Hi, we need a single-use sterile syringe filter for hospital pharmacies and cell-culture labs. They lock it on a filled syringe and push buffer, medium or a drug in water through it into a vial or a needle. The grade they ask for is 0.2 µm. Some of the liquid is slightly cloudy, and they still want 100 mL through one filter, with no more than 0.5 mL left behind after a push of air. They want to see liquid and air on the way in, and to tell our pore sizes apart at a glance.

Someone leaning on a 10 mL syringe reaches about 4.5 bar. It has to work at that, anywhere from 5 to 50 °C, and not burst at three times as much. It's sterilised in its pack with ethylene oxide or gamma. Keep it within 37 mm across and 26 mm long, and easy to lock with gloved fingers. Both ends are standard Luer locks with 6% cones at least 7.5 mm long. Inlet: mouth 4.270 to 4.315 mm, hub 6.73 mm at most, two lugs 7.78 mm across and at most 1.2 mm thick. Outlet: tip 3.925 to 3.990 mm, standing at least 2.1 mm past its collar; collar thread 8.0 mm at the root and 7.0 mm at the crests, right hand, two starts, 5 mm lead.

We'll make five million a year and each is thrown away after one use, so this is a cheap product and every gram and every second counts. We're a plastics moulder with a clean room. Two limits to respect: our best moulding holds a band of about 0.075 mm on a diameter, and our unscrewing cores can't form a pitch above 0.3 of the thread's diameter.

## Design

**What the filter has to survive**

The load that matters is the plunger. At 4.5 bar, liquid reaches everything inside the joint between the housing halves. With a 28.4 mm bore there, the halves are pushed apart by 0.45 × π/4 × 28.4² = 285 N, and by three times that in the burst case. The same pressure bends both faces and presses the membrane onto whatever lies behind it.

The other risk is bypass. One leak round the membrane's edge makes the filtrate unsterile, so that seal must not depend on one squeezed edge alone.

**How large a disc**

Cloudy liquid asks for area; the 0.5 mL limit asks for little volume. The housing needs about 5 mm more than the disc for clearance, skirt and flange. The 37 mm limit would therefore allow a 32 mm disc. Counting the discs as if they were all liquid, plus the drain grooves and bore, that size holds about 0.59 mL and fails. A 25 mm disc would pass but, with the same 1.5 mm edge, gives only 3.8 cm² of open face.

I take 28 mm discs, open over 25 mm: 4.9 cm². The same count gives 308 mm³ for the discs and about 155 mm³ for grooves, channels and bore, or 0.46 mL.

A 0.2 µm membrane alone would be blocked early by coarse matter. A 0.38 mm glass microfibre mat of the same diameter goes upstream of it and catches that first. The membrane is cellulose acetate, 0.12 mm thick, which wets with water and binds little protein. Both are bought as punched discs.

**Bearing the membrane without blocking it**

A separate mesh behind the membrane would be another piece to buy and place. Instead, the outlet half's wet face carries 13 ring grooves, 0.5 mm wide and 0.3 mm deep at 0.8 mm pitch. The membrane spans 0.5 mm between ribs 0.3 mm wide.

Eight radial channels, 0.8 mm wide, collect from the rings. They deepen from 0.4 mm at the edge to 1.0 mm under the collar, as the flow adds up. Four of them cross under the outlet bore, so the membrane is borne there too. The widest gap is the diagonal of that crossing, 0.8 × √2 = 1.13 mm.

On the inlet side, a conical chamber 0.6 mm deep at the socket and 0.2 mm at the edge spreads the liquid. Ribs stand 0.1 mm clear of the mat and bear the discs if the plunger is drawn back, which can put 1 bar of suction on them. Eight ribs would leave the socket open and gaps of 9 mm at the edge. Bending rises with the pressure and the square of the span, so at 1 bar a gap of 1.13 × √4.5 = 2.4 mm strains the membrane no more than that crossing does at 4.5 bar. It takes 32 ribs to keep within this: four cross over the socket, and sets of 4, 8 and 16 start farther out. They stand over 22% of the open mat, where eight would stand over 8%.

**Two seals at the edge**

The sterile seal is a heat seal. A bead 0.6 mm wide and 0.05 mm high on the outlet half's land melts into the membrane's pores all round. A clamp ring in the inlet half then pinches both discs over about 1.4 mm of width and crushes the mat by 0.18 mm.

**Closing the housing**

Screwed or snapped halves would need a gasket and could be opened. A band moulded over the seam needs a second shot, with loose discs in the mould. An ultrasonic weld takes one short stroke and adds no material. A weld bead between two flat faces would be peeled open as the faces bulge, so I use a shear joint.

The outlet half's spigot is 0.2 mm tight a side in the inlet half's pocket and melts its way down for 1.4 mm. Shear there is 285 / (π × 28.4 × 1.4) = 2.3 MPa. The skirt round it is 2.2 mm thick to resist prying.

The stroke ends when a shoulder lands on the skirt's lip, and that stop sets the crush. The flange stays 0.5 mm off the lip, so it can't end the stroke first. About 20 mm³ of melt rises into a trap with 26 mm³ of room.

**Faces that thicken toward the middle**

The burst case sets the thickness. ABS yields at about 40 MPa, and I reckon with 30 MPa at 50 °C. That is at the skin: a plate gives way only when its whole thickness yields, which by the sums below is at 1.5 × 30 = 45 MPa.

The inlet floor is 2.4 mm thick at its edge, and out to the skirt. As a plate clamped at the skirt's 28.4 mm bore, it sees about 0.75 × 1.35 × 14.2² / 2.4² = 35 MPa at 13.5 bar. If the rim gave no restraint, the middle would see 1.26 × 1.35 × 14.2² / t²: 60 MPa at 2.4 mm, but 36 MPa at the 3.1 mm it has beside the hub. A floor of 1.6 mm growing to 2.3 mm would see 80 and 65 MPa.

The outlet face likewise grows from 2.8 to 4.1 mm, before its grooves. Its channels leave at least 2.4 mm at the edge and 3.1 mm under the collar's floor, so the same stresses hold. With only 1.3 mm left there, it would give way.

**One resin for both halves**

Both halves are ABS in its transparent grade, the inlet clear and the outlet tinted blue for 0.2 µm. Using one resin makes the weld simple. Polypropylene is hazy and gamma makes ordinary grades brittle. Polycarbonate costs more and offers heat resistance that nobody needs here. Plain acrylic is brittle for a collar wall of 0.95 mm and a tip wall of 0.88 mm.

**Luer ends within our tooling**

The inlet socket is 4.30 mm at the mouth and tapers over more than 10 mm. The outlet cone is 3.96 mm at the tip and stands 2.2 mm past the collar.

The collar thread hits our core limit: 0.3 × 8.0 = 2.4 mm pitch, so the lead is 4.8 mm, not 5. A 2.5 mm pitch would need a root of 8.33 mm, which leaves the standard. I keep the root, crests and starts, and make the ridge only 0.3 mm wide at its crest, so the groove there is still 2.1 mm wide.

**Moulding five million pairs**

Both halves are injection moulded, with 0.6° to 1° of draft on most walls.

- **Inlet half:** a taper pin forms the socket without a seam. Two small splits free the lugs, which are undercut. The core forms the chamber with its ribs, the clamp ring, pocket and trap. The pin's flat end closes the core's slots for the ribs that cross the socket. The rim's widest line is the parting line.
- **Outlet half:** a threaded core unscrews from the collar, round a fixed pin for the bore. The opposite mould half forms the land, grooves, spigot and shoulder, so the step from shoulder to land comes from one side of the mould.

**Order of assembly**

1. Stand the inlet half hub down in the welder's nest and lay the mat in its pocket.
2. Separately, centre the membrane on the outlet half's land and heat-seal it to the bead.
3. Turn the outlet half over and set its conical nose in the pocket.
4. Weld with a ring horn on the flat flange until the shoulder lands.
5. Test for leaks, and samples for bubble point, then pack and sterilise.

**Check against the brief**

- **0.2 µm, sterile:** the membrane is bought to that grade; the edge seal is to be tested.
- **100 mL of cloudy liquid:** to be tested.
- **0.5 mL left behind:** to be tested. The count of 0.46 mL holds only if the air clears the inlet chamber, so the outlet must point down. The gaps between ribs and mat may keep another 0.01 mL.
- **Visible liquid, pore size at a glance:** met, by the clear inlet and blue outlet.
- **4.5 bar, and 13.5 bar without bursting:** both are to be tested, also at 50 °C. At 13.5 bar the faces see 35 MPa at the edge and 36 MPa in the middle. At 50 °C that passes the 30 MPa yield at their skin, so they may stay bulged, but it is below the 45 MPa at which they give way. The chosen grade's data must confirm that yield.
- **5 °C:** to be tested.
- **Ethylene oxide or gamma:** the resin takes both; the finished seals are to be tested.
- **Size:** met, 33.0 mm across and 25.4 mm long, against 37 and 26.
- **Gloved locking:** to be tested. An estimated 100 N·mm needs 100 / 33 = 3 N at each of two fingers on the rim.
- **Luer cones:** the nominal sizes, lengths (over 10 mm and 8.7 mm, against 7.5) and tip projection (2.2 mm, against 2.1) are met. The production bands miss. The mouth runs from 4.255 to 4.330 mm and the tip from 3.925 to 4.000 mm, up to 0.015 mm outside. They should fit ISO 80369-7's wider limits for semi-rigid resins, which must be confirmed. As our moulding can't hold narrower bands, will the buyer take those limits in place of the brief's?
- **Luer hub, lug span and thread diameters:** met at nominal size. The hub is at most 6.4 mm up to its root blend, against 6.73; the lugs span 7.78 mm; the thread is 8.0 mm at the root and 7.0 mm at the crests.
- **Lug thickness:** met, 1.14 mm at most against 1.2, where the lugs run out into the hub. For this they start 0.4 mm behind the mouth; at 0.2 mm they would reach 1.34 mm. Their strength in locking is to be tested.
- **Thread lead:** missed, 4.8 mm against 5. The largest standard lug may bind, so this needs gauging. A toolmaker without our limit should cut 5. This stays open: does the buyer want that core bought in, or would 4.8 mm do if it gauges well?
- **Cheap:** not costed. There are two mouldings, two discs and no gasket. Sizing the faces for 13.5 bar costs about 1.3 g of resin a filter, for 5.8 g in all, and about doubles the cooling time.

One trade-off stays with the user for now. Suction can tear the membrane, so the filter must come off before the plunger is drawn back. A tear goes unseen and lets germs into the drug, so the inlet half's ribs are there to bear both discs against 1 bar of suction, over the socket too. Before release, bubble-point tests after such suction must prove that they do.

design.py (build123d, millimetres) builds the pieces and their assembly, and ends with product, the parts list, where each made piece names the folder of its shop programs. Its other words: bodies: what moves as one, the first standing still; joins: how the copies of a body hold; order: each copy with the way it comes from, and how far; stands: false if it is held, hung or bolted down; yearly: how many are made in a year; spec: the ratings, loads, sizes and flows of such a product; tolerances: datums, sizes and fits that matter, by piece.

FILE: design.py
"""Sterile syringe filter, 28 mm, 0.2 um: a membrane is heat-sealed to the outlet half, which is welded
into the inlet half and pinches a glass prefilter against it."""
from math import asin, atan, cos, degrees, radians, sin, tan

from build123d import *

# All pieces share one axis, z, along the flow; z = 0 is the outer edge of the inlet half's face.
RESIN = "ABS"
DRAFT = tan(radians(1))
FINE_DRAFT = tan(radians(0.6))
EDGE_R, ROOT_R = 0.2, 0.3

# Discs, pinched between the land on the end of the outlet half's spigot and the inlet half's clamp ring
DISC_D, OPEN_D = 28, 25
MEMBRANE_T, PREFILTER_T = 0.12, 0.38
CRUSH = 0.18  # of the glass mat under the clamp ring, set by the weld's stop
POCKET_D, POCKET_LEAD_IN = DISC_D + 0.4, 0.15  # the bore of the inlet half's skirt
LAND_Z = 2.2
SEAL_D, SEAL_W, SEAL_H = 26.8, 0.6, 0.05  # a bead on the land, which melts into the membrane's pores
MEMBRANE_Z = LAND_Z - MEMBRANE_T
PREFILTER_Z = MEMBRANE_Z - PREFILTER_T
CLAMP_Z = PREFILTER_Z + CRUSH

# Female Luer lock, ISO 594
TAPER = 0.06
FLANK = tan(radians(25))
MOUTH_D, MOUTH_LEAD_IN = 4.3, 0.3
HUB_D, HUB_L, HUB_BLEND = 6.2, 9.8, 0.8
LUGS, LUG_D, LUG_W, LUG_T = 2, 7.78, 3.5, 1.2  # the bearing face is LUG_T from the mouth, at the crest's middle
LUG_SET_BACK, LUG_NOSE_R, LUG_BLEND = 0.4, 0.5, 0.8  # set back to stay within 1.2 thick at the run-out too
LUG_START, LUG_END = -50, 54  # degrees round the hub, from the blunt leading end to the end of the run-out
LUG_LEAD_IN, LUG_DRAFT, LUG_RAMP = 10, 5, 6  # degrees; the bearing face climbs like a right-hand thread

# Male Luer lock, ISO 594
TIP_D, TIP_PROUD, TIP_R = 3.96, 2.2, 0.3
BORE_D = 2.2
THREAD_D, STARTS = 8, 2  # right hand
PITCH = 2.4  # the standard's is 2.5, but the mould's unscrewing core forms 0.3 d at most
LEAD = PITCH * STARTS
RIDGE_H, RIDGE_W = 0.5, 0.3
FIRST_THREAD = 2.7  # from the tip to the middle of the first turn, so that its bearing flank lies within 3.2

# Inlet half
INLET_D, SKIRT_Z = 32.8, 4.1
PARTING_Z = 1.9  # the rim's widest line
INLET_CONE, INLET_SHOULDER = 2, 0.9  # the rise of its face from the rim to the hub, and to the chamber's edge
INLET_WALL, THROAT_Z = 1.5, 1.1  # the chamber's floor at its edge and at the socket
# Ribs bear the discs against suction. Each set has a count, a start and a first angle; the first crosses the socket.
RIBS, RIB_W = ((4, 0, 30), (4, 3, 75), (8, 4.8, 52.5), (16, 8.5, 41.25)), 0.5
RIB_Z = PREFILTER_Z - 0.1  # clear of the mat

# Outlet half
FLANGE_D, FLANGE_T, FLANGE_Z, FLANGE_LEAN = 33, 1.2, 5.8, 0.1
RECESS_D = 28.4
FACE_Z, FACE_TOP, FACE_BLEND = 5, 6.3, 0.6  # the conical face, from its edge up to the collar
COLLAR_D = 9.9
COLLAR_Z = 13.4
COLLAR_FLOOR = 6.3  # leaves 3.1 over the channels, for the burst pressure
TIP_Z = COLLAR_Z + TIP_PROUD
RINGS, RING_PITCH, RING_W = 13, 0.8, 0.5
RING_DEPTH = 0.3
CHANNELS, CHANNEL_W = 8, 0.8
CHANNEL_DEEP, CHANNEL_SHALLOW = 1, 0.4  # under the collar and at the edge
BORE_Z = LAND_Z + CHANNEL_DEEP  # the bore ends on a cross of channels that bears the membrane

# Ultrasonic shear joint, drawn as moulded: the spigot melts its way down the pocket's wall, right at the discs' edge,
# until the shoulder under the flange lands on the skirt's lip. The melt rises into a dry trap inside that lip.
WELD_TIGHT = 0.4  # on the diameter, twice what the two mouldings scatter
SPIGOT_D = POCKET_D + WELD_TIGHT
NOSE_D, NOSE_L = POCKET_D - 0.3, 0.5  # the spigot's conical end centres it in the pocket
LIP_T, TRAP_DEPTH = 1, 0.3
SHOULDER_D = 31.6

TILT = atan(HUB_L / (INLET_D / 2 - HUB_D / 2))
LIFT = (INLET_D / 2 - EDGE_R) * sin(TILT) + EDGE_R * (1 - cos(TILT))
POSE = Location((0, 0, LIFT), (0, degrees(TILT), 0))

ON_BASE = (Align.CENTER, Align.MIN)


def corner(section, r, z):
    """The corner of a half section nearest to radius r and height z."""
    return section.vertices().sort_by_distance((r, z, 0))[0]


def polar(r, angle):
    return r * cos(radians(angle)), r * sin(radians(angle))


def make_lug():
    """A lug at the hub's mouth: it thickens from its leading end, and runs out into the hub like a thread."""
    foot, crest, half = HUB_D / 2 - EDGE_R, LUG_D / 2, degrees(asin(LUG_W / LUG_D))
    first, last = polar(crest, -half), polar(crest, half)
    front, lead_in = LUG_SET_BACK - HUB_L, (LUG_D - foot) * tan(radians(LUG_LEAD_IN))
    bearing = Plane((crest, 0, LUG_T - HUB_L), z_dir=(tan(radians(LUG_DRAFT)), -tan(radians(LUG_RAMP)), 1))
    with BuildPart() as lug:
        with BuildSketch(Plane.XY.offset(-HUB_L)) as outline:
            with BuildLine():
                ThreePointArc(first, (crest, 0), last)
                Polyline(last, polar(foot, LUG_END), (0, 0), polar(foot, LUG_START), first)
            make_face()
            fillet(corner(outline, *last), LUG_BLEND)
            fillet(corner(outline, *first), LUG_NOSE_R)
        extrude(amount=2 * LUG_T)
        split(bisect_by=bearing, keep=Keep.BOTTOM)
        with BuildSketch(Plane.XZ):
            Polygon((foot, front), (LUG_D, front + lead_in), (LUG_D, 0), (foot, 0), align=None)
        revolve(axis=Axis.Z, mode=Mode.INTERSECT)
    return lug.part


def make_rib(start):
    """A radial rib in the inlet chamber, from radius start out to the clamp ring: it bears the discs under suction."""
    foot, edge = THROAT_Z - EDGE_R, OPEN_D / 2  # the foot is level with the end of the socket's pin
    with BuildPart() as rib:
        with BuildSketch(Plane.XZ):
            Polygon((start - EDGE_R, foot), (edge, foot), (edge, RIB_Z), (start, RIB_Z), align=None)
        extrude(amount=RIB_W / 2, both=True)
    return rib.part


def make_inlet_half():
    rim, hub, edge, mouth, pocket = INLET_D / 2, HUB_D / 2, OPEN_D / 2, MOUTH_D / 2, POCKET_D / 2
    lip, trap_z = rim - LIP_T, SKIRT_Z - TRAP_DEPTH
    throat = mouth - (HUB_L + THROAT_Z) * TAPER / 2
    with BuildPart() as inlet:
        with BuildSketch(Plane.XZ) as section:
            Polygon((mouth, -HUB_L), (hub, -HUB_L), (hub + (HUB_L - INLET_CONE) * FINE_DRAFT, -INLET_CONE),  # hub
                    (edge, -INLET_SHOULDER), (rim - PARTING_Z * DRAFT, 0), (rim, PARTING_Z),  # face and rim
                    (rim - (SKIRT_Z - PARTING_Z) * FINE_DRAFT, SKIRT_Z), (lip, SKIRT_Z),  # skirt and lip
                    (lip - TRAP_DEPTH * DRAFT, trap_z), (pocket + (trap_z - CLAMP_Z) * FINE_DRAFT, trap_z),  # trap
                    (pocket, CLAMP_Z), (edge, CLAMP_Z),  # pocket and clamp ring
                    (edge - EDGE_R, INLET_WALL), (hub, THROAT_Z), (throat, THROAT_Z), align=None)  # chamber
            fillet(corner(section, hub, -INLET_CONE), HUB_BLEND)
            fillet([corner(section, rim, 0), corner(section, hub, -HUB_L), corner(section, throat, THROAT_Z)], EDGE_R)
            fillet([corner(section, edge, CLAMP_Z), corner(section, edge - EDGE_R, INLET_WALL)], EDGE_R)
            fillet(corner(section, pocket, CLAMP_Z), ROOT_R)
            chamfer(corner(section, pocket, trap_z), POCKET_LEAD_IN)
            chamfer(corner(section, mouth, -HUB_L), MOUTH_LEAD_IN)
        revolve(axis=Axis.Z)
        with PolarLocations(0, LUGS, 90):
            add(make_lug())
        for count, start, turn in RIBS:
            with PolarLocations(0, count, turn):
                add(make_rib(start))
    return inlet.part


def make_thread():
    """One start of the collar's trapezoidal thread, from under the collar's floor to just below its rim."""
    crest, root = THREAD_D / 2 - RIDGE_H, THREAD_D / 2 + RIDGE_H / 4
    foot = RIDGE_W / 2 + (root - crest) * FLANK
    start, end = COLLAR_FLOOR - 2 * RIDGE_W, TIP_Z - FIRST_THREAD
    with BuildPart() as thread:
        with BuildLine() as path:
            Helix(LEAD, end - start, crest, center=(0, 0, start))
        with BuildSketch(Plane.XZ):
            with Locations((0, start)):
                Polygon((crest, -RIDGE_W / 2), (root, -foot), (root, foot), (crest, RIDGE_W / 2), align=None)
        sweep(path=path.line, is_frenet=True)
    return thread.part


def make_channel(start):
    """A drain channel from radius start out past the last ring groove; it deepens toward the collar."""
    roof = Plane((COLLAR_D / 2, 0, BORE_Z), z_dir=(CHANNEL_DEEP - CHANNEL_SHALLOW, 0, (OPEN_D - COLLAR_D) / 2))
    with BuildPart() as channel:
        with BuildSketch(Plane.YZ.offset(start)):
            with Locations((0, LAND_Z)):
                Trapezoid(CHANNEL_W, CHANNEL_DEEP, 85, align=ON_BASE)
        extrude(amount=OPEN_D / 2 - start)
        split(bisect_by=roof, keep=Keep.BOTTOM)
    return channel.part


def make_outlet_body():
    """The outlet half, with the collar's bore plain at the thread's major diameter."""
    flange, spigot, recess = FLANGE_D / 2, SPIGOT_D / 2, RECESS_D / 2
    collar, tip, bore, shoulder = COLLAR_D / 2, TIP_D / 2, BORE_D / 2, SHOULDER_D / 2
    under, step = FLANGE_Z - FLANGE_T, recess - FLANGE_LEAN
    rings = [OPEN_D / 2 - RING_W - k * RING_PITCH for k in range(RINGS)]
    with BuildPart() as outlet:
        with BuildSketch(Plane.XZ) as section:
            Polygon((0, LAND_Z), (NOSE_D / 2, LAND_Z), (spigot, LAND_Z + NOSE_L),  # land and nose
                    (spigot + (SKIRT_Z - LAND_Z - NOSE_L) * FINE_DRAFT, SKIRT_Z),  # spigot
                    (shoulder, SKIRT_Z), (shoulder + (under - SKIRT_Z) * DRAFT, under),  # shoulder
                    (flange - FLANGE_LEAN, under), (flange, FLANGE_Z), (recess, FLANGE_Z),  # flange
                    (step, FACE_Z),  # recess
                    (collar + (COLLAR_Z - FACE_TOP) * FINE_DRAFT, FACE_TOP), (collar, COLLAR_Z),  # collar
                    (THREAD_D / 2, COLLAR_Z), (THREAD_D / 2, COLLAR_FLOOR),
                    (tip + (TIP_Z - COLLAR_FLOOR) * TAPER / 2, COLLAR_FLOOR), (tip, TIP_Z),  # cone
                    (bore, TIP_Z), (bore - (TIP_Z - BORE_Z) * FINE_DRAFT, BORE_Z), (0, BORE_Z), align=None)  # bore
            fillet(corner(section, collar, FACE_TOP), FACE_BLEND)
            fillet(corner(section, tip, TIP_Z), TIP_R)
            fillet([corner(section, tip, COLLAR_FLOOR), corner(section, spigot, SKIRT_Z),
                    corner(section, step, FACE_Z)], ROOT_R)
            fillet([corner(section, collar, COLLAR_Z), corner(section, recess, FLANGE_Z),
                    corner(section, shoulder, under)], EDGE_R)
            with Locations((SEAL_D / 2, LAND_Z)):
                Trapezoid(SEAL_W, SEAL_H, 30, rotation=180, align=ON_BASE)
            # Ring grooves; the ribs between them carry the membrane
            with Locations(*[(r, LAND_Z) for r in rings]):
                Trapezoid(RING_W, RING_DEPTH, 70, align=ON_BASE, mode=Mode.SUBTRACT)
        revolve(axis=Axis.Z)
        # Every second channel runs on under the bore; the others end at the innermost ring
        for k, start in enumerate((0, rings[-1] - RING_W)):
            with PolarLocations(0, CHANNELS // 2, (k + 0.5) * 360 / CHANNELS):
                add(make_channel(start), mode=Mode.SUBTRACT)
    return outlet.part


def make_outlet_half():
    with BuildPart() as outlet:
        add(make_outlet_body())
        with PolarLocations(0, STARTS):
            add(make_thread())
    return outlet.part


def make_disc(thickness):
    with BuildPart() as disc:
        with BuildSketch():
            Circle(DISC_D / 2)
        extrude(amount=thickness)
    return disc.part


def make_prefilter():
    return make_disc(PREFILTER_T)


def make_membrane():
    return make_disc(MEMBRANE_T)


def place(x, y, z):
    return list((POSE * Pos(x, y, z)).position)


if __name__ == "__main__":
    assembly = Compound(children=[
        POSE * make_outlet_half(),  # Outlet half-1
        POSE * Pos(0, 0, MEMBRANE_Z) * make_membrane(),  # Membrane-1
        POSE * Pos(0, 0, PREFILTER_Z) * make_prefilter(),  # Prefilter-1
        POSE * make_inlet_half(),  # Inlet half-1
    ])

UPSTREAM = [-sin(TILT), 0, -cos(TILT)]
DOWNSTREAM = [-v for v in UPSTREAM]
RIM = place(0, -INLET_D / 2, PARTING_Z)
WORKING_BAR = 4.5
COPIES = ["Outlet half-1", "Membrane-1", "Prefilter-1", "Inlet half-1"]
# The trapezoidal Luer lock thread, formed by a core that unscrews
COLLAR_THREAD = {"male": False, "d": THREAD_D, "pitch": PITCH, "starts": STARTS,
                 "from": [0, 0, COLLAR_FLOOR], "to": [0, 0, COLLAR_Z]}
# Degrees against N mm: the lugs run free, then the cones wedge; undoing starts with their breakaway.
LOCK = [[0, 3], [230, 5], [245, 30], [260, 70], [270, 100]]
UNLOCK = [[0, 0], [3, 70], [12, 25], [40, 5], [270, 3]]

product = {
    "name": "Sterile single-use syringe filter, 28 mm, 0.2 um, with glass prefilter",
    "yearly": 5000000,
    "pieces": {
        "Outlet half": {"folder": "outlet_half", "material": RESIN, "finish": "#1560d0 clear plastic",
                        "threads": [COLLAR_THREAD]},
        "Membrane": {"bought": "cellulose acetate membrane filter disc 28 x 0.12, 0.2 um",
                     "material": "cellulose acetate", "finish": "white plastic", "grams": 0.03},
        "Prefilter": {"bought": "glass microfibre prefilter disc 28 x 0.38, 0.7 um",
                      "material": "glass fibre felt",  # a soft, wet-laid mat of borosilicate fibres
                      "finish": "white felt", "grams": 0.05},
        "Inlet half": {"folder": "inlet_half", "material": RESIN, "finish": "clear"},
    },
    "bodies": {"filter": COPIES},
    # The membrane is heat-sealed all round against bypass: the bead melts into its pores, it doesn't melt itself
    "joins": [["Membrane-1", "Outlet half-1", "weld"],
              ["Outlet half-1", "Inlet half-1", "weld"]],  # ultrasonic, all round, with the horn on the flange
    # The end of the outlet half's move is the welder's stroke
    "order": [{"put": ["Inlet half-1"]},
              {"put": ["Prefilter-1"], "from": DOWNSTREAM, "travel": 10},
              {"group": "outlet", "steps": [{"put": ["Outlet half-1"]},
                                            {"put": ["Membrane-1"], "from": UPSTREAM, "travel": 10}]},
              {"put": ["@outlet"], "from": DOWNSTREAM, "travel": 10}],
    # The taper steels are lapped to the first shots, for bands of 0.075. These lie within ISO 80369-7 for a semi-rigid
    # resin such as this one, which allows 4.243 to 4.343 at the mouth and 3.925 to 4.027 at the tip.
    # Clamp ring and land are placed from the two faces of the weld's stop, each formed by the same steel.
    "tolerances": {
        "Inlet half": {"datums": [[(INLET_D - LIP_T) / 2, 0, SKIRT_Z]],
                       "features": [{"at": [MOUTH_D / 2 - TAPER / 2, 0, 1 - HUB_L], "size": [-0.045, 0.03]},
                                    {"at": [SEAL_D / 2, 0, CLAMP_Z], "place": 0.05}]},
        "Outlet half": {"datums": [[(SHOULDER_D - LIP_T) / 2, 0, SKIRT_Z]],
                        "features": [{"at": [(TIP_D + 4 * TAPER) / 2, 0, TIP_Z - 4], "size": [-0.035, 0.04]},
                                     {"at": [(OPEN_D + SEAL_W) / 2, 0, LAND_Z], "place": 0.05}]},
    },
    "stands": False,  # it is held on a syringe
    "spec": {
        "mates": [["Inlet half-1", "luer female lock"], ["Outlet half-1", "luer male lock"]],
        "wetted": COPIES, "meets": ["water"], "range_c": [5, 50], "celsius": [5, 50], "bar": WORKING_BAR, "grams": 6,
        "loads": [{"in": "Inlet half-1", "bar": WORKING_BAR}, {"in": "Outlet half-1", "bar": WORKING_BAR}],
        # The passage runs through the pores of both discs, which are drawn solid
        "flows": [{"of": "water", "bar": WORKING_BAR, "in": place(0, 0, 1 - HUB_L), "out": place(0, 0, TIP_Z - 1)}],
        # Blister, syringe and needle are mates from outside; the first two acts hold the filter through its cup
        "acts": [
            {"act": "seal peel", "mate": "blister lid", "from": 0, "to": 45, "hold": "Inlet half-1",
             "by": ["adhesive"], "curve": [[0, 0], [3, 8], [8, 5], [40, 5], [43, 7], [45, 0]], "source": "usual values"},
            {"act": "luer lock onto the syringe", "mate": "luer lock syringe", "from": 0, "to": 270,
             "grip": "Inlet half-1", "at": RIM, "by": ["lugs in the syringe's collar", "wedging of the 6% cones"],
             "curve": LOCK, "source": "usual values"},
            {"act": "lift out of the blister", "mate": "blister cup", "from": 0, "to": 25, "grip": "Inlet half-1",
             "at": RIM, "by": ["weight"], "curve": [[0, 0.06], [25, 0.06]], "source": "worked"},
            {"act": "luer lock a needle on", "mate": "luer lock needle hub", "from": 0, "to": 270,
             "hold": "Inlet half-1", "by": ["lugs in the collar's thread", "wedging of the 6% cones"],
             "curve": LOCK, "source": "usual values"},
            # A 10 ml syringe takes 16.5 N a bar and 3 N of friction: 1 bar at first, 3 bar as the discs clog.
            {"act": "syringe plunger through the filter", "mate": "10 ml syringe", "from": 0, "to": 60,
             "hold": "Inlet half-1", "by": ["back pressure"],
             "curve": [[0, 0], [1, 6], [4, 20], [35, 27], [52, 40], [60, 53]], "source": "worked"},
            # The wet membrane blocks air: 1 ml, squeezed to 0.4 ml, pushes the plunger back.
            {"act": "syringe plunger, air purge", "mate": "10 ml syringe", "from": 0, "to": 3.6,
             "hold": "Inlet half-1", "by": ["back pressure"],
             "curve": [[0, 3], [1.5, 8.5], [3, 20], [3.6, 28]], "source": "worked"},
            {"act": "luer lock, needle off", "mate": "luer lock needle hub", "from": 0, "to": 270,
             "hold": "Inlet half-1", "by": ["friction of the wedged cones"],
             "curve": UNLOCK, "source": "usual values"},
            {"act": "luer lock, off the syringe", "mate": "luer lock syringe", "from": 0, "to": 270,
             "grip": "Inlet half-1", "at": RIM, "by": ["friction of the wedged cones"],
             "curve": UNLOCK, "source": "usual values"},
        ],
    },
}
